We supply physics and geography apparatus to schools and teaching museums. They ask for a hand-cranked tellurion: a table model in which the Earth and Moon go round a real oil flame that serves as the Sun.

1. Volume is 200 a year. Factory cost should be 900 dollars at most.
2. One person drives it by a handle, with no more than 3 N of hand force. A year takes at most 90 turns, and one turn shows no more than 7 days. Everything stays where it is left.
3. The globe is at least 70 mm across. Its axis leans 23.5 degrees, within 1, and points the same way in the room all year, with no drift from year to year.
4. The Earth spins 366 times in an orbit, within 2. The Moon goes round once in 27.4 spins, within 1.
5. A calendar scale reads to within a week. Schools write in the month names themselves.
6. The paraffin flame lasts an hour's lesson on one filling. Its control stays below 60 °C. The globe's lit half must read from 6 m in a darkened room.
7. It stores on a shelf 750 mm long with 500 mm of headroom, weighs at most 7.5 kg, and stands on the round 200 mm plinths that schools already have.
8. It stays upright on a 5 degree slope, and with 8 N pressed down anywhere on the globe.
9. Pupils will push the Earth along its orbit, or hold the globe while another cranks. Neither may break anything or upset the date.
10. The Moon and its support pass everything else with at least 5 mm to spare.

We have a general machine shop with sheet-metal, woodworking, welding, finishing and assembly benches. Foundries, moulders, spinners, printers, glassworks, platers, gear cutters and stockists of standard parts are within reach.

The designer's answer:

**What the shelf and the plinth allow**

The shelf gives me 750 mm for everything from the handle to the far side of the Moon's orbit. I put the globe 420 mm from the stand's axis. The Moon reaches 83 mm beyond the globe's centre and the knob 173 mm behind the stand, so the worst length is 676 mm.

A long arm on a small foot wants to tip. Pressing 8 N on the globe's far edge, 459 mm out, gives 8 × (459 − 90.5) = 2.95 N·m about the edge of a 181 mm foot. I estimate 6.4 kg in all, with the centre of gravity 32 mm off the axis, which resists with 62.8 × 58.5 = 3.67 N·m. A hollow base 3 kg lighter would leave 3.4 kg acting 60 mm off the axis, and it would tip at under 3 N. A foot wide enough to save that light base would be about 275 mm across and overhang the plinth. So the base is a nearly solid 4.0 kg iron casting, and weight is spared further out. The globe is two hollow maple halves, 78 mm across with 5.5 mm walls, about 65 g.

**Keeping the axis pointed**

As the arm goes round once, the globe's carrier must turn back once against it. A cord over two equal pulleys is the cheap way, but 1% of slip is 3.6 degrees a year, and it adds up. Gears cannot drift, so I use gears.

I could let the teacher push the arm and take the Earth's spin from that. The train would then step up 365 times, and each mN·m of friction at the globe would ask 0.37 N·m at the arm. A crank on a fast shaft is better. The 6 mm shaft runs inside the arm and carries a single-start worm, which walks round a fixed 72-tooth wheel: 72 turns a year, 5.1 days a turn. The worm's 3.2 degree lead locks, so the arm stays put. Spur gears would need several stages for 72:1 and would still run back.

At the Earth's end a 20-tooth pinion drives a 36-tooth wheel through an idler, and a worm on that wheel's shaft drives the carrier's 40 teeth. 36/20 × 40 = 72, so the carrier cancels the arm exactly.

A crown wheel on the shaft turns a central arbor at twice crank speed. Its 69-tooth wheel drives 27 teeth on the globe's tube. Less the carrier's own turn, that makes (144 − 1) × 69/27 = 365.4 spins. A worm above the north pole drives 23 teeth, then a 21-tooth crown drives 25 on the Moon's spindle: 23 × 25/21 = 27.4 spins a month.

All gears are module 0.5. With the cost aim and 200 sets a year, I want one family of cutters, not a best module for each mesh. Spur and worm wheels are brass or phosphor bronze, hobbed; the pinions on the shaft and the arbor are free-cutting steel; the crown wheels are brass with milled teeth; worms are free-cutting steel or, above the globe, brass, screw-cut with run-out at both ends.

**The arm**

The arm rises 4.5 degrees, which lifts the gearbox 33 mm and brings the globe's centre to 342 mm, against 337 mm for the wick's top. The tilt also suits the two worms that lie along it: their leads lean against it, so their mating wheels can have plain upright teeth.

The arm is a 13 mm steel tube with 2 mm walls. It is stiff enough alone (8 N at the gearbox bends it 0.7 mm and leans the axis under 0.2 degrees); its root is not. The 3 mm hub plate is held by two M3 screws about 8 mm above its lower edge, so 8 N at the gearbox, 396 mm out, would pry on them with about 400 N. A 6 mm rod brace, bent to a scroll, takes that load down to the column. The column is cast iron on two sintered bushes and turns with the arm.

Both castings are sand-cast, since 200 a year will not pay for metal dies. That asks for draft, and for stock on the machined seats. The column's bulb is fed through a narrower neck, so it is cast with two chills. Plates, crank and brackets are laser-cut from a few gauges, and the folded ones have a bend radius near one thickness. Milled brackets would be stiffer, but the loads do not need them (8 N on the globe's edge puts 8 × 64/7.2 = 71 MPa in the tilt bracket, which yields at 355) and the price does not allow them.

**Pupils' hands**

Two frictions protect the gears. The spindle carries the year wheel, calendar and lamp, and is clamped in the base by a disc spring and lock nut set to slip at 0.6 N·m. Push the arm with about 1.4 N at the globe and they all turn together: the date stays true, and the tooth sees 0.6/0.018 = 33 N. The cost is that the season's direction in the room moves with the push.

The crank drives through a second disc spring, set to slip at 0.13 N·m. On a 106 mm crank that is 1.23 N at the hand, and lifting the crank's own weight adds about 0.33 N. If the globe is held, the crown teeth see at most 0.13/0.009 = 14 N. A 54 N coil in the tail draws the worm against its washer, which removes end float and gives enough drag, by my estimate, to hold the crank at any angle.

**Lamp, light and calendar**

I buy the 60 ml glass font and the 5 mm wick; blowing our own font would need tooling for 200 pieces. A brass collar is cemented to the glass, and the burner unscrews from it for filling. A knurled roller raises the wick, with its thumbwheel on a thin spindle away from the flame.

The flame alone is weak at 420 mm. A spun, tinned steel mirror of 140 mm radius stands 77 mm behind it and gathers light onto the globe. It swings aside on a friction pivot.

The calendar card has 72 ticks, one for each crank turn, with twelve long ones. Between those is clear card for the school's month names.

**Putting it together**

The spindle is bolted into the base until it slips correctly. The column is bushed, the tube and brace are joined to it, and the three are lowered over the spindle; the year wheel holds them down. Worm, shaft, tail, spring and crank follow. The gearbox's top plate is built on the bench with the carrier, and three pillars locate it in the case. The crown wheel's mesh is set from below before the bottom closes. Then come the polar rod, globe, Moon head, calendar, lamp and mirror.

**Check against the brief**

1. Cost: not costed; it must be priced against the 900 dollars before release. The single module, folded brackets, loose patterns and bought font serve it.
2. Drive: met on turns, 72 and 5.1 days. Hand force is at most about 1.6 N if the clutch slips as set; that and the holding drag are to be tested.
3. Globe and axis: met, 78 mm, 23.5 degrees as drawn (the tilt bracket's two bends must be gauged together to hold the 1 degree), exact 1:1, as long as nobody pushes the arm round. Pupils will, and the axis then points elsewhere in the room until the arm is pushed back as far, so there it is missed. Before release I must ask the buyer whether pushing it back will do, since a no would change the drive.
4. Spins: met, 365.4 and 27.4.
5. Calendar: met, ticks 5.1 days apart.
6. Lamp: burning time, reading distance and control temperature (my estimate is 50 °C) are to be tested.
7. Size: met, 676 mm long at worst, 437 mm high, 6.4 kg, 181 mm foot.
8. Tipping: met, about 10 N at the globe's far edge. On 5 degrees the centre of gravity would have to be 670 mm up to pass the foot.
9. Rough handling: met on paper: by the Lewis formula 33 N bends the year wheel's teeth at 33/(3 × 0.5 × 0.43) = 51 MPa, and 14 N the arbor's at 14/(1 × 0.5 × 0.31) = 90 MPa, under half their yield; both slip torques are to be tested.
10. Moon clearance: met. The Moon passes the globe by 6.3 mm, the tightest place.

Weak spots I accept, all but the lamp's leak, the season gears and the Moon's crown wheel:

- The Moon's spindle stands 10 mm to one side of the globe's centre, so the gap to the globe changes round the orbit.
- The Moon's crown wheel has only about 0.04 mm of backlash at its tooth edges, while bearing play takes other meshes past 0.15 mm. Such play may close it, so a first set must be turned through a month, and the crown cut deeper if it binds.
- The clutch does not guard the season gears if someone grips the carrier against the arm: the worm would turn its torque into some hundreds of newtons. Before release the lay wheel, now pressed on its shaft, must get a slipping clutch set below what those teeth bear.
- The burner is vented, so the lamp leaks if laid on its side. Before release it must be changed to hold its oil, and a test must show that a filled, lit lamp spills none when tipped over. Plugging the vent would not do: oil would still get out round the wick, through the wick spindle's holes and under the burner's unsealed seat, and the font must take in air as the oil burns. I have still to work out a vent that lets air in but no oil out at any angle, and seals for the other three places that stand the heat and leave the wick free to move. The model still has the vented burner.
- The base's heavy middle may hold shrinkage on the bore's axis, so the first castings should be cut open.

design.py (build123d, millimetres) builds the pieces and their assembly, and ends with product, the parts list, where each made piece names the folder of its shop programs. Its other words: bodies: what moves as one, the first standing still; joins: how the copies of a body hold; joints: a tree, each at 0 in the pose drawn; flexible: thin and springy; stops: copies that meet at the end of a range; couples: gears, screws, belts and cables; springs: their two ends; order: each copy with the way it comes from, and how far; show: about six seconds of the product at work; set: formed after fitting; comes_out: pulls right out; yearly: how many are made in a year; spec: the ratings, loads, sizes and flows of such a product. Part 1 of 2:

FILE: design.py
"""Hand-cranked tellurion: an arm carries the Earth and Moon round an oil-lamp Sun."""
from math import acos, asin, cos, degrees, pi, radians, sin, sqrt, tan

from build123d import *


# Stock gauges and fits
TIN, THIN, BRASS, MEDIUM, PLATE, HEAVY = 0.61, 0.91, 1.21, 1.52, 2.66, 3.04
BEND_R, PLATE_BEND_R = 1, 2.2
RUN, PRESS, SEAM, END_PLAY = 0.05, 0.02, 0.1, 0.1

# Gearing: 72 crank turns make a year of 365.4 spins, and 27.4 spins make a month
MODULE, PRESSURE_ANGLE, BACKLASH = 0.5, 20, 0.06
LEAD = pi * MODULE
YEAR_TEETH, SLEEVE_TEETH, LAY_TEETH = 72, 40, 36
PINION_TEETH, IDLER_TEETH, DAY_CROWN_TEETH, ARBOR_TEETH = 20, 24, 36, 18
DAY_TEETH, GLOBE_TEETH = 69, 27
CROSS_TEETH, MOON_CROWN_TEETH, MOON_TEETH = 23, 21, 25
WORM_D, LAY_WORM_D = 9, 6.5  # pitch diameters
YEAR_TURNS, LAY_TURNS, NORTH_TURNS = range(-6, 6), range(-3, 3), range(-5, 3)  # of the worms' grooves, from where they mesh
VEE, VEE_DEPTH, VEE_CLEAR = 30, 1.25, 0.08  # half angle, depth and extra clearance of a crown wheel's gaps
LONG_TIP = 0.1  # on the teeth of a crown wheel's mate, for a contact ratio over 1.2

# Stand
BASE_TOP, BASE_SEAT = 50.5, 22
# A greased disc spring holds the spindle in the base. If the arm is pushed, spindle, year wheel and calendar slip round with it at about 0.6 N m, and the date stays true
BASE_WASHER, BASE_GAP, BASE_SPOT = 1.6, 0.75, 20
BEADS, BEAD_RING, BEAD_Z, BEAD_R = 84, 67.3, 17.7, 2.3
BOSSES, BOSS_RING, BOSS_Z, BOSS_SLOPE, BOSS_TURN = 12, 46, 31, 13, -7
GADROONS, GADROON_RING, GADROON_Z, GADROON_SLOPE = 18, 27.7, 43.6, 40
SPINDLE_D, SPINDLE_SEAT, SPINDLE_THREAD, SHIM = 12, 10, 8, 1
COLUMN_FOOT, COLUMN_TOP = BASE_TOP + SHIM, 196.5
COLUMN_BORE, COLUMN_BUSH_D, COLUMN_BUSH_L = 13, 16, 12  # the column runs on a bush at each end
WHEEL_SEAT = COLUMN_TOP + 0.3
YEAR_HUB_D, YEAR_SCREW_Z = 19, 213
DISH_Z, DISH_R, CARD_R, CARD = 225, 67.5, 59, 0.5
MONTHS, TICKS_A_MONTH = 12, 6

# Lamp
SOCKET_D, SOCKET_TOP, SOCKET_LINES = 19, 258, (231.5, 233.5, 245, 250, 252)
PEG_D, PEG_L, NECK_D, CEMENT = 14, 12, 25, 0.4
COLLAR_FOOT, COLLAR_TOP = 297, 306.5
BURNER_THREAD, BURNER_PITCH, BURNER_RELIEF, BURNER_FOOT = 18, 1, 1.3, 301.5
BURNER_TOP = 333
WICK_D, WICK_TUBE, WICK_FOOT, WICK_TOP = 5, 5.2, 268, 337
FEED_D, FEED_W, FEED_Y, FEED_Z = 5, 2.2, -3.9, 310.5  # the roller bites 1.1 into the wick
WINDER_D, WINDER_ENDS, THUMBWHEEL_D = 2, (-23.5, 14), 14.5

# Arm: its z runs along the drive shaft toward the Earth, and rises to bring the globe level with the flame
REACH, RISE, SHAFT_Z, SHAFT_D = 420, 4.5, 205, 6
ARM_X = -(YEAR_TEETH * MODULE + WORM_D) / 2 - RUN
TUBE_D, TUBE_WALL, BUSH_D, BUSH_L = 13, 2, 10, 10
HUB_HALF, HUB_TOP, TAIL = 24, 11.5, 107
HUB_SCREW_Y, FRONT_SCREWS, REAR_SCREWS = -17.5, (-3.5, 15.5), (4.5, 15.5)
CRANK_R, CRANK_W, CRANK_HANG = 106, 19, -2
KNOB_PIN_D, KNOB_PIN_L, KNOB_RIVET_D = 6.5, 26, 5
# The crank drives through a greased friction clutch, whose collar is screwed up until it slips at 0.13 N m; it saves the teeth if the globe is held
CLUTCH_D, CLUTCH_SEAT, CLUTCH_THREAD, CLUTCH_GAP, COLLAR_L, COLLAR_RECESS = 13, 8, 6, 0.6, 7, 2
CRANK_HUB_L, CRANK_HUB_BORE = 10, 9
COLLAR_Z = -PLATE - CLUTCH_GAP - COLLAR_L
# A spring of 54 N in the tail draws the worm against its washer: the shaft has no end float, and its drag of about 0.045 N m holds the crank where it is left
DRAG_D, DRAG_WIRE, DRAG_COILS, DRAG_FREE, DRAG_L, WORM_FLOAT = 9.4, 1.2, 5, 19, 12, 0.5
DRAG_Z = CRANK_HUB_L - TAIL
WORM_PIN_Z, CRANK_PIN_Z = 19, CRANK_HUB_L / 2 - TAIL
ROD_D, BRACE_Y, BRACE_SKEW = 6, -322, 2
BRACE_PATH = [12, (-20, 20), (15, 20), 87, (-44, 30), 55, (57, 105), (90, 42), (110, 50), (120, 26), (100, 19), (70, 11), 2]
STRUT_ON, STRUT_DIP, STRUT_SKEW, STRUT_MITRE, STRUT_L = 24, 8, 8, 58, 43

# Mirror
STEM_D, STEM_ROOT, STEM_IN, STEM_Y, STEM_R = 3.5, (24, -11), 11, 76, 9
STEM_X, STEM_SCREW_Z, STEM_SHORT = ARM_X + STEM_ROOT[0], -18.5, 3
STEM_FLAT, STEM_FLAT_L = 1.25, 6.35  # from the stem's axis, under its screw
STEM_FLAT_AT = STEM_IN - HUB_HALF - STEM_SCREW_Z
PIVOT_Z, POINTER_Z, BARREL_D, BARREL_L = 269, 236.5, 13, 14
STOP_PIN, STOP_PIN_D, STOP_PIN_L, STOP_PIN_IN = (3.3, 3.3), 2, 8, 5
MIRROR_CURVE, MIRROR_AIM = 140, 7.5
MIRROR_SLOPE, MIRROR_KNEE, MIRROR_TAB = 22, 17.5, 10

# Gearbox: its origin is on the top plate, under the globe
SHAFT_DROP, CASE_AF, CASE_H, LID_AF = 14, 43, 28, 50
PILLAR_ANGLES, PILLAR_D, PILLAR_THREAD, PILLAR_RELIEF = (0, 120, 240), 4, 2.5, 1
PILLAR_RING = (CASE_AF / 2 - BRASS - PILLAR_D / 2 - RUN / 2) / cos(radians(30))  # the pillars fit three corners of the case, and so locate the top plate
PILLAR_SHORT = 0.4  # the plates clamp the case
CASE_RIVETS = [(-7.5, -6.5), (-7.5, -25.5), (7.5, -25.5)]
TRAIN_Z, PINION_PIN_Z, CROWN_SCREW_Z, SHAFT_END = -10.8, -14, 9.9, 12  # along the shaft, from the sleeve's axis
CROWN_HUB_D, CROWN_SCREW_D, SHAFT_FLAT, SHAFT_FLAT_L = 13, 2.5, 2.55, 5  # the day crown slides on a flat to set its mesh
IDLER_BORE, IDLER_HUB_D = 3.5, 5.2
LAY_X = (SLEEVE_TEETH * MODULE + LAY_WORM_D) / 2
LAY_APART = (PINION_TEETH + 2 * IDLER_TEETH + LAY_TEETH) * MODULE / 2
LAY_ANGLE = degrees(acos(LAY_X / LAY_APART))
LAY_Y = LAY_APART * sin(radians(LAY_ANGLE))
IDLER_APART = (PINION_TEETH + IDLER_TEETH) * MODULE / 2
LAY_FRONT, LAY_REAR, FOOT_SCREWS, FOOT_SCREW_Y = -12, 15.5, (8.3, 13.7), 5
SLEEVE_WHEEL_Z = LAY_Y / cos(radians(RISE)) - SHAFT_DROP
POST_D, POST_SPIGOT, POST_FLANGE, POST_TOP, ARBOR_D = 9, 7, 1.6, 31.7, 5
SLEEVE_D, SLEEVE_TOP, SLEEVE_FLAT, TILT_FOOT, TILT_LEVEL, TILT_W = 13, POST_TOP - END_PLAY, 5.5, 12.5, 27.7, 8.5
TILT_SLOT = (4.8, 2.4)  # it keys the polar rod by its flats, and lets it slide 0.5 each way to set the globe pinion's mesh
DAY_WHEEL_T, DAY_SPOKES = MEDIUM, 4
DAY_WHEEL_TOP = POST_TOP + END_PLAY + DAY_WHEEL_T
KEEPER_D, KEEPER_X, KEEPER_TAIL = 2, -18.3, 2.4
KEEPER_PATH = [KEEPER_TAIL + 6.6, (90, 3), 3, (-180, 2), 17]

# Earth: its origin is the globe's centre, its z the polar axis
TILT, SEASON, GLOBE_R, GLOBE_WALL, POLE_Z = 23.5, -36, 39, 5.5, 38.7
POLAR_BORE, POLAR_D, POLE_SPIGOT, POLE_DEPTH = 4, 3.9, 6, 7
POLE_GLUE = 0.3  # under the north tube's flange, where it takes up the scatter of the wood
PINION_OUT = (DAY_TEETH + GLOBE_TEETH * cos(radians(TILT))) * MODULE / 2
GLOBE_PINION_Z = -PINION_OUT / sin(radians(TILT))
GLOBE_Z = DAY_WHEEL_TOP + GLOBE_TEETH * MODULE / 2 * sin(radians(TILT)) + PINION_OUT / tan(radians(TILT))
TILT_SEAT = -63.6

# Moon head
HEAD_FOOT, HEAD_TOP, HEAD_FACE, BOSS_WING = 63.5, 78.5, 1.75, 1
HEAD_BORE, HEAD_PIN_D, HEAD_PIN_Z = 2.5, 1, 68  # a cross pin keys the head to the polar rod
CROSS_Y, CROSS_Z, CROSS_BEARING, PIVOT_D = (CROSS_TEETH * MODULE + WORM_D) / 2, 59.5, -8.2, 2
BOSS_RIVETS, LEG_RIVETS, RIVET_D = [(-4.6, 75), (4.6, 75)], [(-13.7, 60), (-13.7, 67.5)], 1.2
MOON_LEAN = 18.5  # from the polar axis: the Moon's orbit lies 5 degrees off the Earth's
MOON_X = CROSS_Z * tan(radians(MOON_LEAN))
LUG_TOP, STEP_TOP, SPINDLE_BRACKET_Z, BRACKET_SCREWS = 2.8, 3, 16.8, [(-11.6, 12), (-6.2, 12)]
CAP_D, CAP_H, CAP_Z, MOON_PHASE, MOON_D, WIRE_D = 9.5, 4, 30.3, -94, 17, 1.5
WIRE_IN, CAP_SCREW_ANGLE = (-2.5, -2.3), 135  # the wire's socket runs past the spindle, 6.7 deep
WIRE_PATH = [22, (-70, 50), (-30, 60), 29.7]  # it hangs the Moon level with the globe's centre, so that the orbit crosses the ecliptic


def polar(r, angle):
    return r * cos(radians(angle)), r * sin(radians(angle))


def outline(points):
    """A face through (x, y) points; (x, y, radius) arrives by an arc, clockwise if the radius is positive."""
    with BuildSketch() as sketch:
        with BuildLine():
            for a, b in zip(points, points[1:] + points[:1]):
                RadiusArc(a[:2], b[:2], b[2]) if len(b) == 3 else Line(a[:2], b)
        make_face()
    return sketch.face()


def turned(points, mode=Mode.ADD):
    """Revolves a half section of (radius, z) points about z."""
    revolve(Plane.XZ * outline(points), Axis.Z, mode=mode)


def stepped(start, *steps, lead_in=0.2):
    """Revolves a shaft of (diameter, end) steps, chamfered at both ends."""
    points = [(0, start)]
    for d, end in steps:
        points += [(d / 2, points[-1][1]), (d / 2, end)]
    r0, r1 = points[1][0], points[-1][0]
    turned([(0, start), (r0 - lead_in, start), (r0, start + lead_in), *points[2:-1], (r1, end - lead_in), (r1 - lead_in, end), (0, end)])


def drill(d, at, along, depth):
    add(Solid.make_cylinder(d / 2, depth, Plane(at, z_dir=along)), mode=Mode.SUBTRACT)


def bore(d):
    drill(d, (0, 0, -400), (0, 0, 1), 800)


def cross_drill(d, z):
    drill(d, (0, 10, z), (0, -1, 0), 20)


def bent_path(steps, heading=0):
    """A centre line in XY from the origin: a number is a straight, (angle, radius) a bend to the left."""
    at, way, edges = Vector(), Vector(polar(1, heading)), []
    for step in steps:
        if isinstance(step, tuple):
            angle, radius = step
            chord = way.rotate(Axis.Z, angle / 2) * 2 * radius * abs(sin(radians(angle / 2)))
            edges.append(Edge.make_tangent_arc(at, way, at + chord))
        else:
            edges.append(Edge.make_line(at, at + way * step))
        at, way = edges[-1] @ 1, edges[-1] % 1
    return Wire(edges)


def bent_rod(d, steps, heading=0):
    path = bent_path(steps, heading)
    with BuildPart() as rod:
        with BuildSketch(Plane((0, 0, 0), x_dir=(0, 0, 1), z_dir=polar(1, heading))):
            Circle(d / 2)
        sweep(path=path)
    return rod.part


def fold(plane, x0, x1, t, angle, radius=BEND_R):
    """Bends the sheet that lies on plane upward from its x axis, and gives the plane on which it runs on."""
    hinge = Axis(plane.from_local_coords((0, 0, t + radius)), plane.x_dir)
    revolve(plane.location * Plane.XZ.location * outline([(x0, 0), (x1, 0), (x1, t), (x0, t)]), hinge, angle)
    return Plane(plane.location * Pos(0, 0, t + radius) * Rot(X=angle) * Pos(0, 0, -t - radius))


def tip_d(n):
    return (n + 2) * MODULE


def half_tooth(n, r):
    """Half the angle of an involute tooth at radius r, in radians."""
    normal = radians(PRESSURE_ANGLE)
    slope = acos(min(n * MODULE / 2 * cos(normal) / r, 1))
    return pi / 2 / n + tan(normal) - normal - tan(slope) + slope


def cut_teeth(n, z0, z1, long_tip=0):
    """Cuts the gaps of a spur wheel that has a tooth on +x."""
    pitch = n * MODULE / 2
    radii = (pitch - 1.25 * MODULE, pitch, pitch + 1.05 * MODULE + long_tip)
    flank = [polar(r, degrees(pi / n - half_tooth(n, r) + BACKLASH / 2 / pitch)) for r in radii]
    other = [(x, -y) for x, y in flank]
    with BuildSketch() as gap:
        with BuildLine():
            ThreePointArc(flank)
            Polyline(flank[2], (pitch + 2 * MODULE, 0), other[2])
            ThreePointArc(other[::-1])
            Line(other[0], flank[0])
        make_face()
    extrude([Pos(0, 0, z0) * Rot(Z=(k + 0.5) * 360 / n) * gap.face() for k in range(n)], z1 - z0, dir=(0, 0, 1), mode=Mode.SUBTRACT)


def worm_gap(depth):
    """Width of a worm's groove at a depth below its pitch line."""
    return LEAD / 2 + BACKLASH - 2 * depth * tan(radians(PRESSURE_ANGLE))


def cut_worm(pitch_d, z, turns, left=False):
    """Cuts a single-start worm, whose groove passes +x at z, over a range of turns."""
    root, crest = 1.25 * MODULE, -1.2 * MODULE
    section = outline([(pitch_d / 2 - depth, side * worm_gap(depth) / 2) for depth, side in ((root, -1), (crest, -1), (crest, 1), (root, 1))])
    turn = Solid.sweep(Plane.XZ * section, Wire(Edge.make_helix(LEAD, LEAD, pitch_d / 2, lefthand=left)), is_frenet=True)
    for k in turns:
        add(Pos(0, 0, z + k * LEAD) * turn, mode=Mode.SUBTRACT)


def crown_root(mate, cone, r):
    """Height of the bottom of a crown wheel's gap at radius r. The origin lies on the axis of its mate, which rises outward by cone."""
    rolling = mate * MODULE / 2 * cos(radians(PRESSURE_ANGLE)) / cos(radians(VEE))
    apart = rolling + (rolling * half_tooth(mate, rolling) + BACKLASH / 2) / tan(radians(VEE))
    return r * tan(radians(cone)) - apart / cos(radians(cone)) - VEE_CLEAR


def crown_rim(mate, cone, inner, outer):
    """Half section of a crown wheel's rim, from its outer tip to its recess."""
    tips = [(r, crown_root(mate, cone, r) + VEE_DEPTH / cos(radians(cone))) for r in (outer, inner)]
    floor = crown_root(mate, cone, inner) - 0.5
    return [*tips, (inner, floor), (0, floor)]


def cut_crown(n, mate, cone, inner):
    """Cuts the vee gaps of a crown wheel that has a gap on +x."""
    half = 2 * tan(asin(sin(radians(VEE)) / cos(radians(cone))))
    x, z = polar(1, cone)
    plane = Plane((inner - 0.4, 0, crown_root(mate, cone, inner - 0.4)), x_dir=(0, 1, 0), z_dir=(x, 0, z))
    gap = Solid.extrude(plane * outline([(0, 0), (half, 2), (-half, 2)]), plane.z_dir * 3)
    for k in range(n):
        add(Rot(Z=k * 360 / n) * gap, mode=Mode.SUBTRACT)


def meshed(tooth, toward, n, mate):
    """The angle of a tooth of the mate that lies toward a wheel with a tooth at the given angle."""
    return toward + 180 + (180 - (tooth - toward) * n) / mate


DAY_CROWN = (ARBOR_TEETH, -RISE, 9.1, 10.1)  # mate, cone, inner and outer radius of the teeth
MOON_CROWN = (MOON_TEETH, MOON_LEAN, 5.5, 6)

# Where the groups stand
ARM = Pos(ARM_X, 0, SHAFT_Z) * Rot(X=90 - RISE)
BOX_ALONG = REACH / cos(radians(RISE))
TRAIN = ARM * Pos(0, 0, BOX_ALONG)
BOX = Pos(TRAIN.position + (0, 0, SHAFT_DROP))
IDLER = TRAIN * Pos(*polar(IDLER_APART, LAY_ANGLE), TRAIN_Z)
LAY_ALONG = LAY_Y * tan(radians(RISE))
LAY = TRAIN * Pos(LAY_X, LAY_Y, LAY_ALONG)
CARRIER = BOX * Rot(Z=SEASON)
EARTH_IN_CARRIER = Pos(0, 0, GLOBE_Z) * Rot(Y=-TILT)
EARTH = CARRIER * EARTH_IN_CARRIER
CROSS = EARTH * Pos(0, CROSS_Y, CROSS_Z) * Rot(Y=90)
MOON_IN_EARTH = Pos(MOON_X, CROSS_Y, CROSS_Z) * Rot(Y=MOON_LEAN)
MOON = EARTH * MOON_IN_EARTH
CAP = MOON * Pos(0, 0, CAP_Z) * Rot(Z=MOON_PHASE)
WIRE = CAP * Pos(*WIRE_IN) * Rot(X=90)
MOON_BALL = WIRE * Plane(bent_path(WIRE_PATH) @ 1, z_dir=bent_path(WIRE_PATH) % 1).location
CRANK = ARM * Pos(0, 0, -TAIL) * Rot(Z=CRANK_HANG)
KNOB = CRANK * Pos(0, -CRANK_R, -PLATE)
WINDER = Pos(0, FEED_Y, FEED_Z) * Rot(Y=90)
BRACE = Pos(ARM_X, BRACE_Y, SHAFT_Z - BRACE_Y * tan(radians(RISE)) - (TUBE_D + ROD_D) / 2 / cos(radians(RISE))) * Rot(Z=90 - BRACE_SKEW) * Rot(X=90)
SCROLL_BEND = bent_path(BRACE_PATH, -RISE).edges()[7]
STRUT_AT = BRACE * Pos(SCROLL_BEND.arc_center + polar(SCROLL_BEND.radius + ROD_D / 2 + SEAM, STRUT_ON - 90))
STRUT = Pos(STRUT_AT.position) * Rot(Z=-BRACE_SKEW - STRUT_SKEW) * Rot(X=-90 - STRUT_DIP)
STEM_START = (ARM * Pos(*STEM_ROOT, STEM_IN - HUB_HALF)).position
STEM_KNEE_Z = STEM_START.Z - (STEM_Y - STEM_START.Y) * tan(radians(RISE))
STEM_CUT = STEM_R * tan(radians(45 + RISE / 2))
STEM_PATH = [(STEM_Y - STEM_START.Y) / cos(radians(RISE)) - STEM_CUT, (90 + RISE, STEM_R), PIVOT_Z - STEM_SHORT - STEM_KNEE_Z - STEM_CUT]
BARREL = Pos(STEM_X, STEM_Y - BARREL_L / 2, PIVOT_Z) * Rot(X=-90)
MIRROR_ARM = BARREL * Pos(0, 0, -PLATE) * Rot(Z=90)
MIRROR_SEAT = Pos(0, MIRROR_KNEE, PLATE + PLATE_BEND_R) * Rot(X=MIRROR_SLOPE) * Pos(0, MIRROR_TAB / 2, -PLATE - PLATE_BEND_R)
MIRROR = MIRROR_ARM * MIRROR_SEAT * Pos(0, 0, -MIRROR_CURVE - THIN) * Rot(X=180 - MIRROR_SLOPE + MIRROR_AIM) * Pos(0, 0, -MIRROR_CURVE)


# ---- Stand
# The base is nearly solid, as ballast against the arm
BASE_HOLLOW = [(0, BASE_SEAT - 1.5), (12, BASE_SEAT - 1.5), (15, BASE_SEAT - 4.3, 3), (16, 5.8), (19, 3, -3), (78, 2), (81, 0, 4)]


def base_casting(stock=0):
    """The base before it is reamed, with stock on its top."""
    with BuildPart() as base:
        turned([*BASE_HOLLOW, (90.5, 0), (90.2, 6), (89, 6.8, -1.3), (82.5, 10.5, 14), (81.3, 12.4, -2), (76.5, 14.2, 10), (75.3, 15.6, -1.6),
                (70.5, 17), (65, 18.4), (61.6, 23, 5), (61.3, 27), (59.5, 29.2, -2), (57.5, 29.2), (56.3, 28.6), (37.5, 33), (35.4, 35.5, 2.7), (35.2, 39.5),
                (33.5, 41.3, -1.8), (32.5, 41.3), (32, 42.2), (31, 42.4), (20.5, BASE_TOP, -30), (20 - stock / 4, BASE_TOP + stock), (0, BASE_TOP + stock)])
        with BuildPart(mode=Mode.PRIVATE) as boss:
            turned([(0, -1), (9, -1), (7.3, 1.1), (4.5, 1.1), (0, 4.1, -4.875)])
        with BuildPart(mode=Mode.PRIVATE) as gadroon:
            turned([(0, -9), (2.8, -6.2, -2.8), (3.8, 0), (0, 3.8, -3.8)])
        with PolarLocations(0, BOSSES, BOSS_TURN):
            add(Pos(BOSS_RING, 0, BOSS_Z) * Rot(Y=BOSS_SLOPE) * boss.part)
        with PolarLocations(0, GADROONS):
            add(Pos(GADROON_RING, 0, GADROON_Z) * Rot(Y=90 + GADROON_SLOPE) * gadroon.part)
        with PolarLocations(BEAD_RING, BEADS):
            add(Pos(0, 0, BEAD_Z) * Solid.make_sphere(BEAD_R))
    return base.part


def make_base():
    with BuildPart() as base:
        add(base_casting())
        drill(BASE_SPOT, (0, 0, 0), (0, 0, 1), BASE_SEAT)
        bore(SPINDLE_SEAT)
    return base.part


def make_spindle(journal=SPINDLE_D - RUN):
    relief = SPINDLE_THREAD - 1.8
    with BuildPart() as spindle:
        stepped(BASE_SEAT - 13.5, (SPINDLE_THREAD, BASE_SEAT - 1), (relief, BASE_SEAT + 2), (SPINDLE_SEAT - 0.03, BASE_TOP), (journal, WHEEL_SEAT),
                (SPINDLE_SEAT - 0.03, DISH_Z - 3.5), (relief, DISH_Z - 0.5), (SPINDLE_THREAD, DISH_Z + 11), lead_in=0.8)
    return spindle.part

def make_year_wheel():
    with BuildPart() as wheel:
        stepped(WHEEL_SEAT, (YEAR_HUB_D, SHAFT_Z - 1.5), (tip_d(YEAR_TEETH), SHAFT_Z + 1.5), (YEAR_HUB_D, DISH_Z))
        bore(SPINDLE_SEAT)
        cut_teeth(YEAR_TEETH, SHAFT_Z - 1.5, SHAFT_Z + 1.5)
        drill(4, (0, 0, YEAR_SCREW_Z), (0, 1, 0), YEAR_HUB_D)
    return wheel.part


DISH_PATH = [DISH_R - 8.2, (50, 2), 1.6, (-50, 2), 1, (-65, 2.4), 2]

def make_calendar_dish():
    with BuildPart() as dish:
        with BuildSketch(Plane.XZ):
            with Locations((0, TIN / 2)):
                add(Face(bent_path(DISH_PATH).offset_2d(TIN / 2, kind=Kind.INTERSECTION, side=Side.LEFT)))
                add(Face(bent_path(DISH_PATH).offset_2d(TIN / 2, kind=Kind.INTERSECTION, side=Side.RIGHT)))
        revolve(axis=Axis.Z)
        bore(SPINDLE_THREAD + 0.2)
    return dish.part


def calendar_ticks():
    """(angle, inner radius, outer radius) of the ticks: long for the months, short for their sixths."""
    count = MONTHS * TICKS_A_MONTH
    return [(k * 360 / count, CARD_R - (7 if k % TICKS_A_MONTH else 20), CARD_R - 2) for k in range(count)]


def make_calendar_card():
    with BuildPart() as card:
        with BuildSketch():
            Circle(CARD_R)
            Circle(SOCKET_D / 2 + 0.25, mode=Mode.SUBTRACT)
        extrude(amount=CARD)
        with BuildSketch(Plane.XY.offset(CARD)):
            for angle, inner, outer in calendar_ticks():
                with PolarLocations((inner + outer) / 2, 1, angle):
                    Rectangle(outer - inner, 0.15)
        extrude(amount=-0.3, mode=Mode.SUBTRACT)
    return card.part


# ---- Lamp
def make_lamp_socket():
    with BuildPart() as socket:
        stepped(DISH_Z + TIN, (SOCKET_D, SOCKET_TOP), lead_in=0.4)
        for z in SOCKET_LINES:
            turned([(SOCKET_D / 2 - 0.3, z), (SOCKET_D, z), (SOCKET_D, z + 0.5), (SOCKET_D / 2 - 0.3, z + 0.5)], Mode.SUBTRACT)
        drill(PEG_D, (0, 0, SOCKET_TOP), (0, 0, -1), PEG_L + 6)
        bore(SPINDLE_THREAD)
    return socket.part


def make_font():
    peg, neck = PEG_D / 2 - CEMENT, NECK_D / 2 - CEMENT
    with BuildPart() as font:
        turned([(0, SOCKET_TOP - PEG_L), (peg, SOCKET_TOP - PEG_L), (peg, SOCKET_TOP), (10, SOCKET_TOP), (17, 263, -14), (20, 263.5), (22, 268.5, -3.2),
                (32.8, 279, -11), (22.5, 290, -11), (14.5, COLLAR_FOOT, -9), (neck, COLLAR_FOOT), (neck, BURNER_FOOT - 0.5), (10, BURNER_FOOT - 0.5),
                (10, 295), (20, 287.8, 11), (30.5, 279, 9), (20, 270.5, 9), (8, 262, 30), (0, 262)])
    return font.part


def make_font_collar():
    with BuildPart() as collar:
        turned([(NECK_D / 2, COLLAR_FOOT), (15.3, COLLAR_FOOT), (16, COLLAR_FOOT + 0.7, -0.7), (16, 299.5), (14.5, 301, -1.5), (14, COLLAR_TOP - 1),
                (13, COLLAR_TOP, -1), (BURNER_THREAD / 2, COLLAR_TOP), (BURNER_THREAD / 2, BURNER_FOOT), (NECK_D / 2, BURNER_FOOT)])
    return collar.part


FEED_POCKET = (FEED_W + 0.2, FEED_D + 2.4, FEED_Z + FEED_D / 2 + 0.3)  # width, length, roof
FEED_POCKET_Y, VENT_Y = FEED_Y + 0.4, 5.5


def make_burner():  # it seats on the collar without a seal, since its vent keeps the font open to the air
    seat, thread, relief = COLLAR_TOP, BURNER_THREAD / 2, COLLAR_TOP - BURNER_RELIEF
    with BuildPart() as burner:
        turned([(0, BURNER_FOOT), (thread - 0.6, BURNER_FOOT), (thread, BURNER_FOOT + 0.6), (thread, relief), (thread - 0.7, relief), (thread - 0.7, seat),
                (10.6, seat), (10.6, 307.5), (11.5, 307.5), (11.5, 308.7), (10.6, 308.7), (10.6, 311.8), (10, 312.4, -0.6), (8.9, 312.4), (8.4, 317.5),
                (6.9, 319, -1.5), (3.4, 319), (3.4, BURNER_TOP), (0, BURNER_TOP)])
        bore(WICK_TUBE)
        width, length, roof = FEED_POCKET
        with BuildSketch(Plane.XY.offset(roof)):
            with Locations((0, FEED_POCKET_Y)):
                SlotOverall(length, width, rotation=90)
        extrude(amount=BURNER_FOOT - roof, mode=Mode.SUBTRACT)
        drill(WINDER_D + 0.2, (-12, FEED_Y, FEED_Z), (1, 0, 0), 24)
        drill(1.5, (0, VENT_Y, BURNER_FOOT), (0, 0, 1), 20)
    return burner.part


def make_wick():
    with BuildPart() as wick:
        turned([(0, WICK_FOOT), (WICK_D / 2, WICK_FOOT), (WICK_D / 2, WICK_TOP - 2), (0, WICK_TOP, -2.6)])
    return wick.part


def make_wick_spindle():  # knurled under the roller and the thumbwheel
    with BuildPart() as spindle:
        stepped(WINDER_ENDS[0], (WINDER_D + PRESS, WINDER_ENDS[1]))
    return spindle.part


def make_feed_roller():  # knurled
    with BuildPart() as roller:
        stepped(-FEED_W / 2, (FEED_D, FEED_W / 2))
        bore(WINDER_D)
    return roller.part


def make_thumbwheel():
    with BuildPart() as wheel:
        stepped(0, (4, 0.5), (THUMBWHEEL_D - 3, 0.8), (THUMBWHEEL_D, 2), (4, 3))
        bore(WINDER_D)
    return wheel.part


# ---- Column and arm
LUG_X, LUG_REAR_X = -31, -23
BULB_FOOT, BULB_TOP, BULB_ARC = (16.3, 82.5), (17.2, 109.5), 16


def column_casting(stock=0):
    """The column before its seats are cut, with stock on both ends."""
    foot, top = COLUMN_FOOT - stock, COLUMN_TOP + stock
    with BuildPart() as column:
        turned([(0, foot), (21.5, foot), (21.5, 58), (20, 59.5, -1.5), (19.3, 59.5), (18.5, 61, -2), (15.2, 63.2), (11.3, 71.5, 10), (13, 78, 12), (*BULB_FOOT, -3.5),
                (*BULB_TOP, -BULB_ARC), (16.3, 111.5, -1.6), (15.2, 112.5), (11.7, 145, 140), (11.7, 150, -2.6), (11.6, 170), (17.5, 178.5, 9), (19.5, 181.5, -2.6),
                (22.5, 185.5, -3.5), (24, 186), (25, 188, -2.5), (25, top), (0, top)])
        with BuildPart() as lug:
            with BuildSketch(Plane.XZ):
                Polygon((0, 179), (0, top), (LUG_X, top), (LUG_X, 184), (LUG_REAR_X, 181.5), align=None)
            extrude(amount=HUB_HALF + 4, both=True)
            with BuildSketch(Plane.XY.offset(170)):
                Polygon((0, -28), (0, 28), (LUG_REAR_X, 27), (LUG_REAR_X, 6), (LUG_X, -12), (LUG_X, -27), align=None)
            extrude(amount=40, mode=Mode.INTERSECT)
        with BuildSketch(Plane.XZ):  # draft on the stock
            Polygon((0, foot), (40, foot + stock / 2), (40, top - stock / 2), (0, top), (-40, top - stock / 2), (-40, foot + stock / 2), align=None)
        extrude(amount=40, both=True, mode=Mode.INTERSECT)
    return column.part


def make_column():
    forward, seat = Plane(ARM).z_dir, COLUMN_BUSH_D / 2
    with BuildPart() as column:
        add(column_casting())
        for side, screws in ((1, FRONT_SCREWS), (-1, REAR_SCREWS)):
            with Locations(ARM * Pos(0, -18, side * (HUB_HALF + 10))):
                Box(80, 36, 20, mode=Mode.SUBTRACT)
            for x in screws:
                drill(3, (ARM * Pos(x, HUB_SCREW_Y, side * HUB_HALF)).position, forward * -side, 9)
        bore(COLUMN_BORE)
        for z, way in ((COLUMN_FOOT, 1), (COLUMN_TOP, -1)):
            turned([(r, z + way * depth) for r, depth in ((0, 0), (seat, 0), (seat, COLUMN_BUSH_L), (seat - 0.25, COLUMN_BUSH_L), (0, COLUMN_BUSH_L + 4.7))], Mode.SUBTRACT)
        drill(STEM_D + SEAM, STEM_START, -forward, STEM_IN)
        stem_screw = (ARM * Pos(*STEM_ROOT, STEM_SCREW_Z)).position
        drill(3, stem_screw, (-1, 0, 0), 12)
        drill(3.4, stem_screw - (12, 0, 0), (-1, 0, 0), 20)
        drill(ROD_D + 0.2, (STRUT * Pos(0, 0, STRUT_L)).position, -Plane(STRUT).z_dir, 15)
    return column.part


def hub_plate(corners):
    with BuildPart() as plate:
        with BuildSketch() as sketch:
            add(outline(corners))
            fillet(sketch.vertices().group_by(Axis.Y)[-1], 6)
            fillet(sketch.vertices().group_by(Axis.Y)[0], 2)
            Circle((TUBE_D + 2 * SEAM) / 2, mode=Mode.SUBTRACT)
        extrude(amount=HEAVY)
    return plate.part


def make_front_plate():
    with BuildPart() as plate:
        add(hub_plate([(-12.5, -25.5), (24, -25.5), (24, HUB_TOP), (-12.5, HUB_TOP)]))
        with Locations([(x, HUB_SCREW_Y, HEAVY) for x in FRONT_SCREWS]):
            CounterSinkHole(1.7, 3.15, counter_sink_angle=90)
    return plate.part


def make_rear_plate():  # its wide holes let the tail's bush be lined up on the shaft
    with BuildPart() as plate:
        add(hub_plate([(-29.5, -23.5), (1, -23.5), (1, -12), (9.7, -6), (9.7, HUB_TOP), (-29.5, HUB_TOP)]))
        with Locations([(-x, HUB_SCREW_Y) for x in REAR_SCREWS]):
            Hole(1.8)
        with Locations((-STEM_ROOT[0], STEM_ROOT[1])):
            Hole(2.2)
    return plate.part


def make_ferrule():
    r = (TUBE_D + SEAM) / 2
    with BuildPart() as ferrule:
        turned([(r, 0), (9.3, 0), (9.3, 1.5), (7.6, 3.2, -1.7), (r, 3.2)])
    return ferrule.part


def bushed_tube(length, seats):
    """seats: (z, way, depth) of each bush's seat."""
    with BuildPart() as tube:
        with BuildSketch():
            Circle(TUBE_D / 2)
            Circle(TUBE_D / 2 - TUBE_WALL, mode=Mode.SUBTRACT)
        extrude(amount=length)
        for z, way, depth in seats:
            drill(BUSH_D, (0, 0, z), (0, 0, way), depth)
    return tube.part


TUBE_END, TAIL_END = BOX_ALONG - CASE_AF / 2 - 0.8, TAIL - CRANK_HUB_L - 1
ARM_SEATS = [(0, 1, BUSH_L), (TUBE_END - HUB_HALF, -1, BUSH_L)]
TAIL_SEATS = [(TAIL_END - HUB_HALF, -1, TAIL_END + DRAG_Z + DRAG_L + BUSH_L)]


def make_arm_tube():
    return bushed_tube(TUBE_END - HUB_HALF, ARM_SEATS)


def make_tail_tube():
    return bushed_tube(TAIL_END - HUB_HALF, TAIL_SEATS)


def crossing(place, y):
    """Where the z axis of place passes the gearbox's plane at y, in the gearbox."""
    at, way = place.position - BOX.position, Plane(place).z_dir
    return at + way * (y - at.Y) / way.Y


def make_arm_flange():
    face, forward = CASE_AF / 2, Plane(ARM).z_dir
    with BuildPart() as flange:
        with BuildSketch(Plane.XZ.offset(-face)):
            with Locations((0, -PLATE - CASE_H / 2)):
                RectangleRounded(22.5, CASE_H - 1, 2)
            with Locations((0, crossing(TRAIN, face + PLATE / 2).Z)):
                Circle(TUBE_D / 2 + 0.2, mode=Mode.SUBTRACT)
        extrude(amount=-PLATE)
        for x, z in CASE_RIVETS:
            drill(2.1, (x, face, z), (0, 1, 0), PLATE)
        drill(3, crossing(IDLER, face - 1), -forward, 5)
    return flange.part


def make_scroll_brace():
    return bent_rod(ROD_D, BRACE_PATH, -RISE)


def make_strut():
    with BuildPart() as strut:
        with BuildSketch(Plane.XY.offset(STRUT_L)):
            Circle(ROD_D / 2)
        extrude(amount=-STRUT_L - 10)
        split(bisect_by=Plane(Rot(X=-STRUT_MITRE)), keep=Keep.TOP)
    return strut.part


# ---- Mirror
def make_mirror_stem():
    with BuildPart() as stem:
        add(bent_rod(STEM_D, STEM_PATH, -RISE))
        with Locations(Rot(Z=-RISE) * Pos(STEM_FLAT_AT, 0, -STEM_FLAT)):
            Box(STEM_FLAT_L, STEM_D, STEM_D, align=(Align.CENTER, Align.CENTER, Align.MAX), mode=Mode.SUBTRACT)
    return stem.part


def make_pointer():
    with BuildPart() as pointer:
        with BuildSketch():
            Circle(4)
            with Locations((0, 3.5)):
                Rectangle(3.6, 7)
            Circle((STEM_D + SEAM) / 2, mode=Mode.SUBTRACT)
        extrude(amount=THIN)
        with BuildSketch(fold(Plane.XY.shift_origin((0, 7, 0)), -1.8, 1.8, THIN, 10)):
            Polygon((-1.8, 0), (1.8, 0), (0.4, 20), (-0.4, 20), align=None)
        extrude(amount=THIN)
    return pointer.part


def make_mirror_barrel():
    with BuildPart() as barrel:
        stepped(0, (BARREL_D, BARREL_L), lead_in=0.5)
        bore(3)
        drill(STEM_D + SEAM, (0, STEM_SHORT, BARREL_L / 2), (0, 1, 0), BARREL_D)
        drill(STOP_PIN_D + RUN, (*STOP_PIN, 0), (0, 0, 1), STOP_PIN_IN)
    return barrel.part


def make_mirror_arm():
    with BuildPart() as arm:
        with BuildSketch():
            Circle(BARREL_D / 2)
            with Locations(Pos(0, STOP_PIN_D / sqrt(2)) * Rot(Z=225)):  # the stop pin allows a quarter turn
                Rectangle(BARREL_D, BARREL_D, align=(Align.MIN, Align.MIN), mode=Mode.SUBTRACT)
            Circle(3.5)
            with Locations((0, MIRROR_KNEE / 2)):
                Rectangle(6, MIRROR_KNEE)
            Circle(1.55, mode=Mode.SUBTRACT)
        extrude(amount=PLATE)
        with BuildSketch(fold(Plane.XY.shift_origin((0, MIRROR_KNEE, 0)), -3, 3, PLATE, MIRROR_SLOPE, PLATE_BEND_R)):
            Rectangle(6, MIRROR_TAB, align=(Align.CENTER, Align.MIN))
        extrude(amount=PLATE)
    return arm.part


MIRROR_PATH = [(17.3, MIRROR_CURVE + THIN / 2), (67.7, 2), 0.8]


def make_mirror():
    with BuildPart() as mirror:
        with BuildSketch(Plane.XZ):
            with Locations((0, -THIN / 2)):
                add(Face(bent_path(MIRROR_PATH).offset_2d(THIN / 2, kind=Kind.INTERSECTION, side=Side.LEFT)))
                add(Face(bent_path(MIRROR_PATH).offset_2d(THIN / 2, kind=Kind.INTERSECTION, side=Side.RIGHT)))
        revolve(axis=Axis.Z)
    return mirror.part


# ---- Crank and drive shaft
SHAFT_ENDS, SHAFT_LEAD_IN = (DRAG_Z - CRANK_HUB_BORE, BOX_ALONG + SHAFT_END), 0.4


def make_drive_shaft():
    with BuildPart() as shaft:
        stepped(SHAFT_ENDS[0], (SHAFT_D - RUN, SHAFT_ENDS[1]), lead_in=SHAFT_LEAD_IN)
        with Locations((0, -SHAFT_FLAT, SHAFT_ENDS[1])):
            Box(SHAFT_D, SHAFT_D, SHAFT_FLAT_L, align=(Align.CENTER, Align.MAX, Align.MAX), mode=Mode.SUBTRACT)
        for d, z in ((2, CRANK_PIN_Z), (2, WORM_PIN_Z), (1.5, BOX_ALONG + PINION_PIN_Z)):
            cross_drill(d, z)
    return shaft.part


def year_worm_blank():
    hub, relief = WORM_D + 2 * MODULE, WORM_D - 1.4
    with BuildPart() as blank:
        stepped(SHIM - HUB_HALF, (hub, -11), (relief, -8), (hub, 8), (relief, 11), (hub, HUB_HALF - WORM_FLOAT), lead_in=0.4)
        bore(SHAFT_D)
    return blank.part


def make_year_worm():
    with BuildPart() as worm:
        add(year_worm_blank())
        cut_worm(WORM_D, 0, YEAR_TURNS)
        cross_drill(2, WORM_PIN_Z)
    return worm.part


def make_crank():
    half, middle = CRANK_W / 2, -CRANK_R / 2
    side = [(half, 0), (half, middle - 15), (0.5, middle - 22), (0.5, -CRANK_R)]
    with BuildPart() as crank:
        with BuildSketch():
            add(outline(side + [(-x, -CRANK_R - y) for x, y in side]))
            with Locations((0, 0), (0, -CRANK_R)):
                Circle(half)
        extrude(amount=-PLATE)
        bore(CLUTCH_SEAT)
        with Locations((0, -CRANK_R)):
            Hole((KNOB_RIVET_D + SEAM) / 2)
    return crank.part


def make_drag_spring():
    return ring(DRAG_D - 2 * DRAG_WIRE, DRAG_D, DRAG_L)


HUB_RELIEF = (-5.6, -4)


def make_crank_hub():
    with BuildPart() as hub:
        stepped(COLLAR_Z, (CLUTCH_THREAD, HUB_RELIEF[0]), (CLUTCH_THREAD - 1.4, HUB_RELIEF[1]), (CLUTCH_SEAT - RUN, 0), (CLUTCH_D, CRANK_HUB_L), lead_in=0.5)
        drill(SHAFT_D, (0, 0, CRANK_HUB_L), (0, 0, -1), CRANK_HUB_BORE + 1)
        cross_drill(2, CRANK_PIN_Z + TAIL)
    return hub.part


def make_clutch_collar():  # knurled
    with BuildPart() as collar:
        stepped(COLLAR_Z, (CLUTCH_D, COLLAR_Z + COLLAR_L))
        bore(CLUTCH_THREAD)
        drill(CLUTCH_SEAT, (0, 0, COLLAR_Z + COLLAR_L), (0, 0, -1), COLLAR_RECESS)
    return collar.part


def make_knob():
    with BuildPart() as knob:
        turned([(0, -0.3), (8, -0.3), (8.5, -0.8, 0.5), (8.5, -4), (7, -6.5, 3), (5.8, -10, -6), (8.5, -27, -40), (12.3, -42, 32), (4.5, -55, 14), (0, -55)])
        bore(KNOB_PIN_D + 0.3)
        drill(9, (0, 0, 0.4 - KNOB_PIN_L), (0, 0, -1), 40)
    return knob.part


RIVET_HEAD_D, RIVET_HEAD_H = 6.2, 0.8


def knob_pin_blank(tail=RIVET_HEAD_H * (RIVET_HEAD_D / KNOB_RIVET_D) ** 2):
    with BuildPart() as blank:
        stepped(-KNOB_PIN_L - 2, (8.5, -KNOB_PIN_L), (KNOB_PIN_D, 0), (KNOB_RIVET_D, PLATE + tail))
    return blank.part


def make_knob_pin():
    with BuildPart() as pin:
        stepped(-KNOB_PIN_L - 2, (8.5, -KNOB_PIN_L), (KNOB_PIN_D, 0), (KNOB_RIVET_D, PLATE), (RIVET_HEAD_D, PLATE + RIVET_HEAD_H))
    return pin.part


def make_drive_pinion():
    with BuildPart() as pinion:
        stepped(PINION_PIN_Z - 2, (8.5, TRAIN_Z - 1.3), (tip_d(PINION_TEETH), TRAIN_Z + 1.5))
        bore(SHAFT_D)
        cut_teeth(PINION_TEETH, TRAIN_Z - 1.3, TRAIN_Z + 1.5)
        cross_drill(1.5, PINION_PIN_Z)
    return pinion.part


def day_crown_blank():
    with BuildPart() as blank:
        turned([(0, -SHAFT_END), (CROWN_HUB_D / 2, -SHAFT_END), (CROWN_HUB_D / 2, -7.8), (DAY_CROWN[3], -7.8), *crown_rim(*DAY_CROWN)])
        bore(SHAFT_D)
    return blank.part


def make_day_crown():
    with BuildPart() as crown:
        add(day_crown_blank())
        cut_crown(DAY_CROWN_TEETH, *DAY_CROWN[:3])
        drill(CROWN_SCREW_D, (0, 0, -CROWN_SCREW_Z), (0, -1, 0), CROWN_HUB_D)
    return crown.part


# ---- Gearbox
def make_case():
    with BuildPart() as case:
        for across, corner, mode in ((CASE_AF, BEND_R + BRASS, Mode.ADD), (CASE_AF - 2 * BRASS, BEND_R, Mode.SUBTRACT)):
            with BuildSketch(Plane.XY.offset(-PLATE)) as hexagon:
                RegularPolygon(across / 2, 6, major_radius=False)
                fillet(hexagon.vertices(), corner)
            extrude(amount=-CASE_H, mode=mode)
        with BuildSketch(Plane.XZ.offset(-CASE_AF / 2)):  # seam and holes behind the flange
            Rectangle(0.8, 3 * CASE_H)
            with Locations((0, crossing(TRAIN, CASE_AF / 2).Z)):
                Circle(4.5)
            with Locations(*CASE_RIVETS):
                Circle(1.05)
            stud = crossing(IDLER, (CASE_AF - BRASS) / 2)
            with Locations((stud.X, stud.Z)):
                Circle(IDLER_BORE / 2 + 0.2)
        extrude(amount=BRASS, mode=Mode.SUBTRACT)
    return case.part


def foot_screws():
    return [(x, y) for y in (LAY_FRONT - FOOT_SCREW_Y, LAY_REAR + FOOT_SCREW_Y) for x in FOOT_SCREWS]

def make_top_plate():
    with BuildPart() as plate:
        with BuildSketch():
            RegularPolygon(LID_AF / 2, 6, major_radius=False)
            with Locations((9, 11.9)):  # the lay wheel and the idler meet in this slot
                SlotOverall(21.6, 3.2, mode=Mode.SUBTRACT)
        extrude(amount=-PLATE)
        bore(POST_SPIGOT)
        with Locations([polar(PILLAR_RING, a) for a in PILLAR_ANGLES]):
            Hole(PILLAR_THREAD / 2)
        with Locations([(KEEPER_X, 0), *foot_screws()]):
            Hole(1)
    return plate.part


def make_bottom_plate():
    with BuildPart() as plate:
        with BuildSketch():
            RegularPolygon(LID_AF / 2, 6, major_radius=False)
            with PolarLocations(PILLAR_RING, 3):
                Circle(1.2, mode=Mode.SUBTRACT)
        extrude(amount=-MEDIUM)
    return plate.part


def make_pillar():
    foot, r, thread, core = PILLAR_SHORT - PLATE - CASE_H, PILLAR_D / 2, PILLAR_THREAD / 2, 0.9
    with BuildPart() as pillar:
        turned([(0, foot), (r - 0.3, foot), (r, foot + 0.5), (r, -PLATE), (core, -PLATE), (core, PILLAR_RELIEF - PLATE), (thread, PILLAR_RELIEF - PLATE), (thread, 0.6),
                (core, 1), (0.2, 4), (0, 4)])
        drill(2, (0, 0, foot), (0, 0, 1), 5.5)
    return pillar.part


def make_post():
    with BuildPart() as post:
        stepped(-PLATE - 0.3, (POST_SPIGOT - RUN, 0), (16.5, POST_FLANGE), (POST_D - RUN, POST_TOP))
        bore(ARBOR_D)
    return post.part


def lay_bracket(face, out):
    """An angle that stands on the top plate, with its inner face at y = face and its foot turned outward."""
    pivot, x0, x1, corner = crossing(LAY, face), 5.8, 17.3, BEND_R + BRASS
    with BuildPart() as bracket:
        foot = Plane((0, face + out * corner, 0), x_dir=(out * -1, 0, 0), z_dir=(0, 0, 1))
        with BuildSketch(foot):
            add(outline([(-out * x, y) for x, y in ((x0, 0), (x1, 0), (x1, -1.3), (x1 - 2.2, -5.2), (x0, -5.2))]))
        extrude(amount=BRASS, dir=(0, 0, 1))
        with BuildSketch(fold(foot, -out * x0, -out * x1, BRASS, 90)):
            with Locations((-out * (x0 + x1) / 2, 0)):
                Rectangle(x1 - x0, pivot.Z + 3.2 - corner, align=(Align.CENTER, Align.MIN))
        extrude(amount=BRASS)
        for x in FOOT_SCREWS:
            drill(2.2, (x, face + out * FOOT_SCREW_Y, 0), (0, 0, 1), BRASS)
        drill(3, crossing(LAY, face + 3), Plane(LAY).z_dir, 6)
    return bracket.part


def make_front_bracket():
    return lay_bracket(LAY_FRONT, -1)


def make_rear_bracket():
    return lay_bracket(LAY_REAR, 1)


def make_keeper():
    return bent_rod(KEEPER_D, KEEPER_PATH, 90)


IDLER_HUB = (CASE_AF / 2 - BRASS - (IDLER.position.Y + REACH)) - 0.4


def make_idler():
    with BuildPart() as idler:
        stepped(-IDLER_HUB, (IDLER_HUB_D, -1), (tip_d(IDLER_TEETH), 1), lead_in=0.1)
        bore(IDLER_BORE)
        cut_teeth(IDLER_TEETH, -1, 1)
    return idler.part


def make_idler_stud():
    with BuildPart() as stud:
        stepped(-IDLER_HUB - 4.3, (3 + PRESS, -IDLER_HUB - 1.5), (IDLER_BORE - RUN, 1 + END_PLAY), (4.8, 2))
    return stud.part


LAY_WHEEL_Z, LAY_WHEEL_T, LAY_HUB_END = TRAIN_Z - LAY_ALONG, 1.5, 3.5
LAY_HOLES, LAY_HOLE_RING, LAY_HOLE_D = 4, 5.7, 2.2


def lay_shoulder(face, d):
    """How far along the rising layshaft a shoulder of diameter d stands, to run against an upright bracket."""
    return abs(face) / cos(radians(RISE)) - d / 2 * tan(radians(RISE)) - RUN / 2


def layshaft_blank():
    front, rear = lay_shoulder(LAY_FRONT, 4.5), -lay_shoulder(LAY_REAR, 4)
    with BuildPart() as blank:
        stepped(rear - 2, (3 - RUN, rear), (4 + PRESS, LAY_WHEEL_Z + LAY_HUB_END), (5, -4), (LAY_WORM_D + 2 * MODULE, 4), (4.5, front), (3 - RUN, front + 2.5))
    return blank.part


def make_layshaft():
    with BuildPart() as shaft:
        add(layshaft_blank())
        cut_worm(LAY_WORM_D, 0, LAY_TURNS, left=True)
    return shaft.part


def plain_wheel(n, width, hole, long_tip=0):
    with BuildPart() as wheel:
        Cylinder(tip_d(n) / 2 + long_tip, width)
        bore(hole)
        cut_teeth(n, -width / 2, width / 2, long_tip)
    return wheel.part


def make_lay_wheel():
    half = LAY_WHEEL_T / 2
    with BuildPart() as wheel:
        stepped(-half, (tip_d(LAY_TEETH), half), (6.5, LAY_HUB_END), lead_in=0.1)
        bore(4)
        cut_teeth(LAY_TEETH, -half, half)
        with PolarLocations(LAY_HOLE_RING, LAY_HOLES, 45):
            Hole(LAY_HOLE_D / 2)
    return wheel.part


ARBOR_PINION = (-PLATE - 3.6, -PLATE - 0.4)


def make_day_arbor():
    with BuildPart() as arbor:
        stepped(ARBOR_PINION[0], (tip_d(ARBOR_TEETH) + 2 * LONG_TIP, ARBOR_PINION[1]), (ARBOR_D - RUN, POST_TOP + END_PLAY), (3 + PRESS, DAY_WHEEL_TOP + 1.3))
        cut_teeth(ARBOR_TEETH, *ARBOR_PINION, LONG_TIP)
    return arbor.part


def day_wheel_blank():
    with BuildPart() as blank:
        with BuildSketch() as crossings:
            Circle(13.5)
            Circle(5, mode=Mode.SUBTRACT)
            with PolarLocations(8, DAY_SPOKES):
                Rectangle(16, 3, mode=Mode.SUBTRACT)
            fillet(crossings.vertices(), 1)
        windows = crossings.sketch
        Cylinder(tip_d(DAY_TEETH) / 2, DAY_WHEEL_T, align=(Align.CENTER, Align.CENTER, Align.MAX))
        extrude(windows, -DAY_WHEEL_T, mode=Mode.SUBTRACT)
        bore(3)
    return blank.part


def make_day_wheel():
    with BuildPart() as wheel:
        add(day_wheel_blank())
        cut_teeth(DAY_TEETH, -DAY_WHEEL_T, 0)
    return wheel.part


# ---- Tilt carrier and Earth
SLEEVE_WHEEL = (SLEEVE_WHEEL_Z - 1.2, SLEEVE_WHEEL_Z + 1.2)


def make_sleeve():
    with BuildPart() as sleeve:
        stepped(POST_FLANGE, (SLEEVE_D, SLEEVE_WHEEL[0]), (tip_d(SLEEVE_TEETH), SLEEVE_WHEEL[1]), (SLEEVE_D, 28.7), (SLEEVE_D - 0.5, 29.2), (SLEEVE_D, SLEEVE_TOP))
        bore(POST_D)
        cut_teeth(SLEEVE_TEETH, *SLEEVE_WHEEL)
        with Locations((SLEEVE_FLAT, 0, TILT_FOOT)):
            Box(2, SLEEVE_D, 25, align=(Align.MIN, Align.CENTER, Align.MIN), mode=Mode.SUBTRACT)
    return sleeve.part


def make_tilt_bracket():
    seat = EARTH_IN_CARRIER * Pos(0, 0, TILT_SEAT - PLATE / 2)
    x, _, z = seat.position
    leg, knee, radius = SLEEVE_FLAT + PLATE / 2, x - (z - TILT_LEVEL) / tan(radians(TILT)), PLATE_BEND_R + PLATE / 2
    with BuildPart() as bracket:
        with BuildLine(Plane.XZ) as path:
            FilletPolyline((leg, TILT_FOOT), (leg, TILT_LEVEL), (knee, TILT_LEVEL), (x + 3 * cos(radians(TILT)), z + 3 * sin(radians(TILT))), radius=radius)
        with BuildSketch(Plane.XY.offset(TILT_FOOT)):
            with Locations((leg, 0)):
                Rectangle(PLATE, TILT_W)
        sweep(path=path.line)
        with Locations(seat * Pos(3, 0)):
            Cylinder(TILT_W / 2, PLATE)
        with BuildSketch(Plane(seat)):
            SlotOverall(*TILT_SLOT)
        extrude(amount=PLATE, both=True, mode=Mode.SUBTRACT)
    return bracket.part


POLAR_FOOT, POLAR_FLAT = TILT_SEAT - PLATE - 3, (TILT_SLOT[1] - RUN) / 2


def polar_rod_blank():
    with BuildPart() as blank:
        stepped(POLAR_FOOT, (3, TILT_SEAT), (POLAR_D, HEAD_FOOT), (HEAD_BORE - RUN, HEAD_TOP - 2.2), (2, HEAD_TOP + 2.5))
    return blank.part


def make_polar_rod():
    with BuildPart() as rod:
        add(polar_rod_blank())
        with Locations([(0, side * (POLAR_FLAT + 1), TILT_SEAT) for side in (1, -1)]):
            Box(POLAR_D, 2, 10, align=(Align.CENTER, Align.CENTER, Align.MAX), mode=Mode.SUBTRACT)
        drill(HEAD_PIN_D, (-5, 0, HEAD_PIN_Z), (1, 0, 0), 10)
    return rod.part


GLOBE_PINION = (GLOBE_PINION_Z - 1.1, GLOBE_PINION_Z + 0.5)


def make_south_tube():
    with BuildPart() as tube:
        stepped(TILT_SEAT, (6, GLOBE_PINION[0]), (tip_d(GLOBE_TEETH), GLOBE_PINION[1]), (6, -POLE_Z - 0.8), (9, -POLE_Z), (POLE_SPIGOT - SEAM, POLE_DEPTH - POLE_Z))
        bore(POLAR_BORE)
        cut_teeth(GLOBE_TEETH, *GLOBE_PINION)
    return tube.part


def north_tube_blank():
    spigot, worm, flange, top = (POLE_SPIGOT - SEAM) / 2, WORM_D / 2 + MODULE, POLE_Z + POLE_GLUE, HEAD_FOOT - END_PLAY
    with BuildPart() as blank:
        turned([(0, POLE_Z - POLE_DEPTH), (spigot, POLE_Z - POLE_DEPTH), (spigot, flange), (5, flange), (5, flange + 0.6), (3.4, flange + 1.5),
                (3.05, 45), (2.85, 45.4), (3, 45.6), (2.95, 46.2), (2.75, 46.6), (2.9, 46.8), (2.6, 50.5), (2.6, 53.5),
                (worm, 53.5), (worm, 62.3), (2.6, 62.3), (2.6, top), (0, top)])
        bore(POLAR_BORE)
    return blank.part


def make_north_tube():
    with BuildPart() as tube:
        add(north_tube_blank())
        cut_worm(WORM_D, CROSS_Z, NORTH_TURNS)
    return tube.part
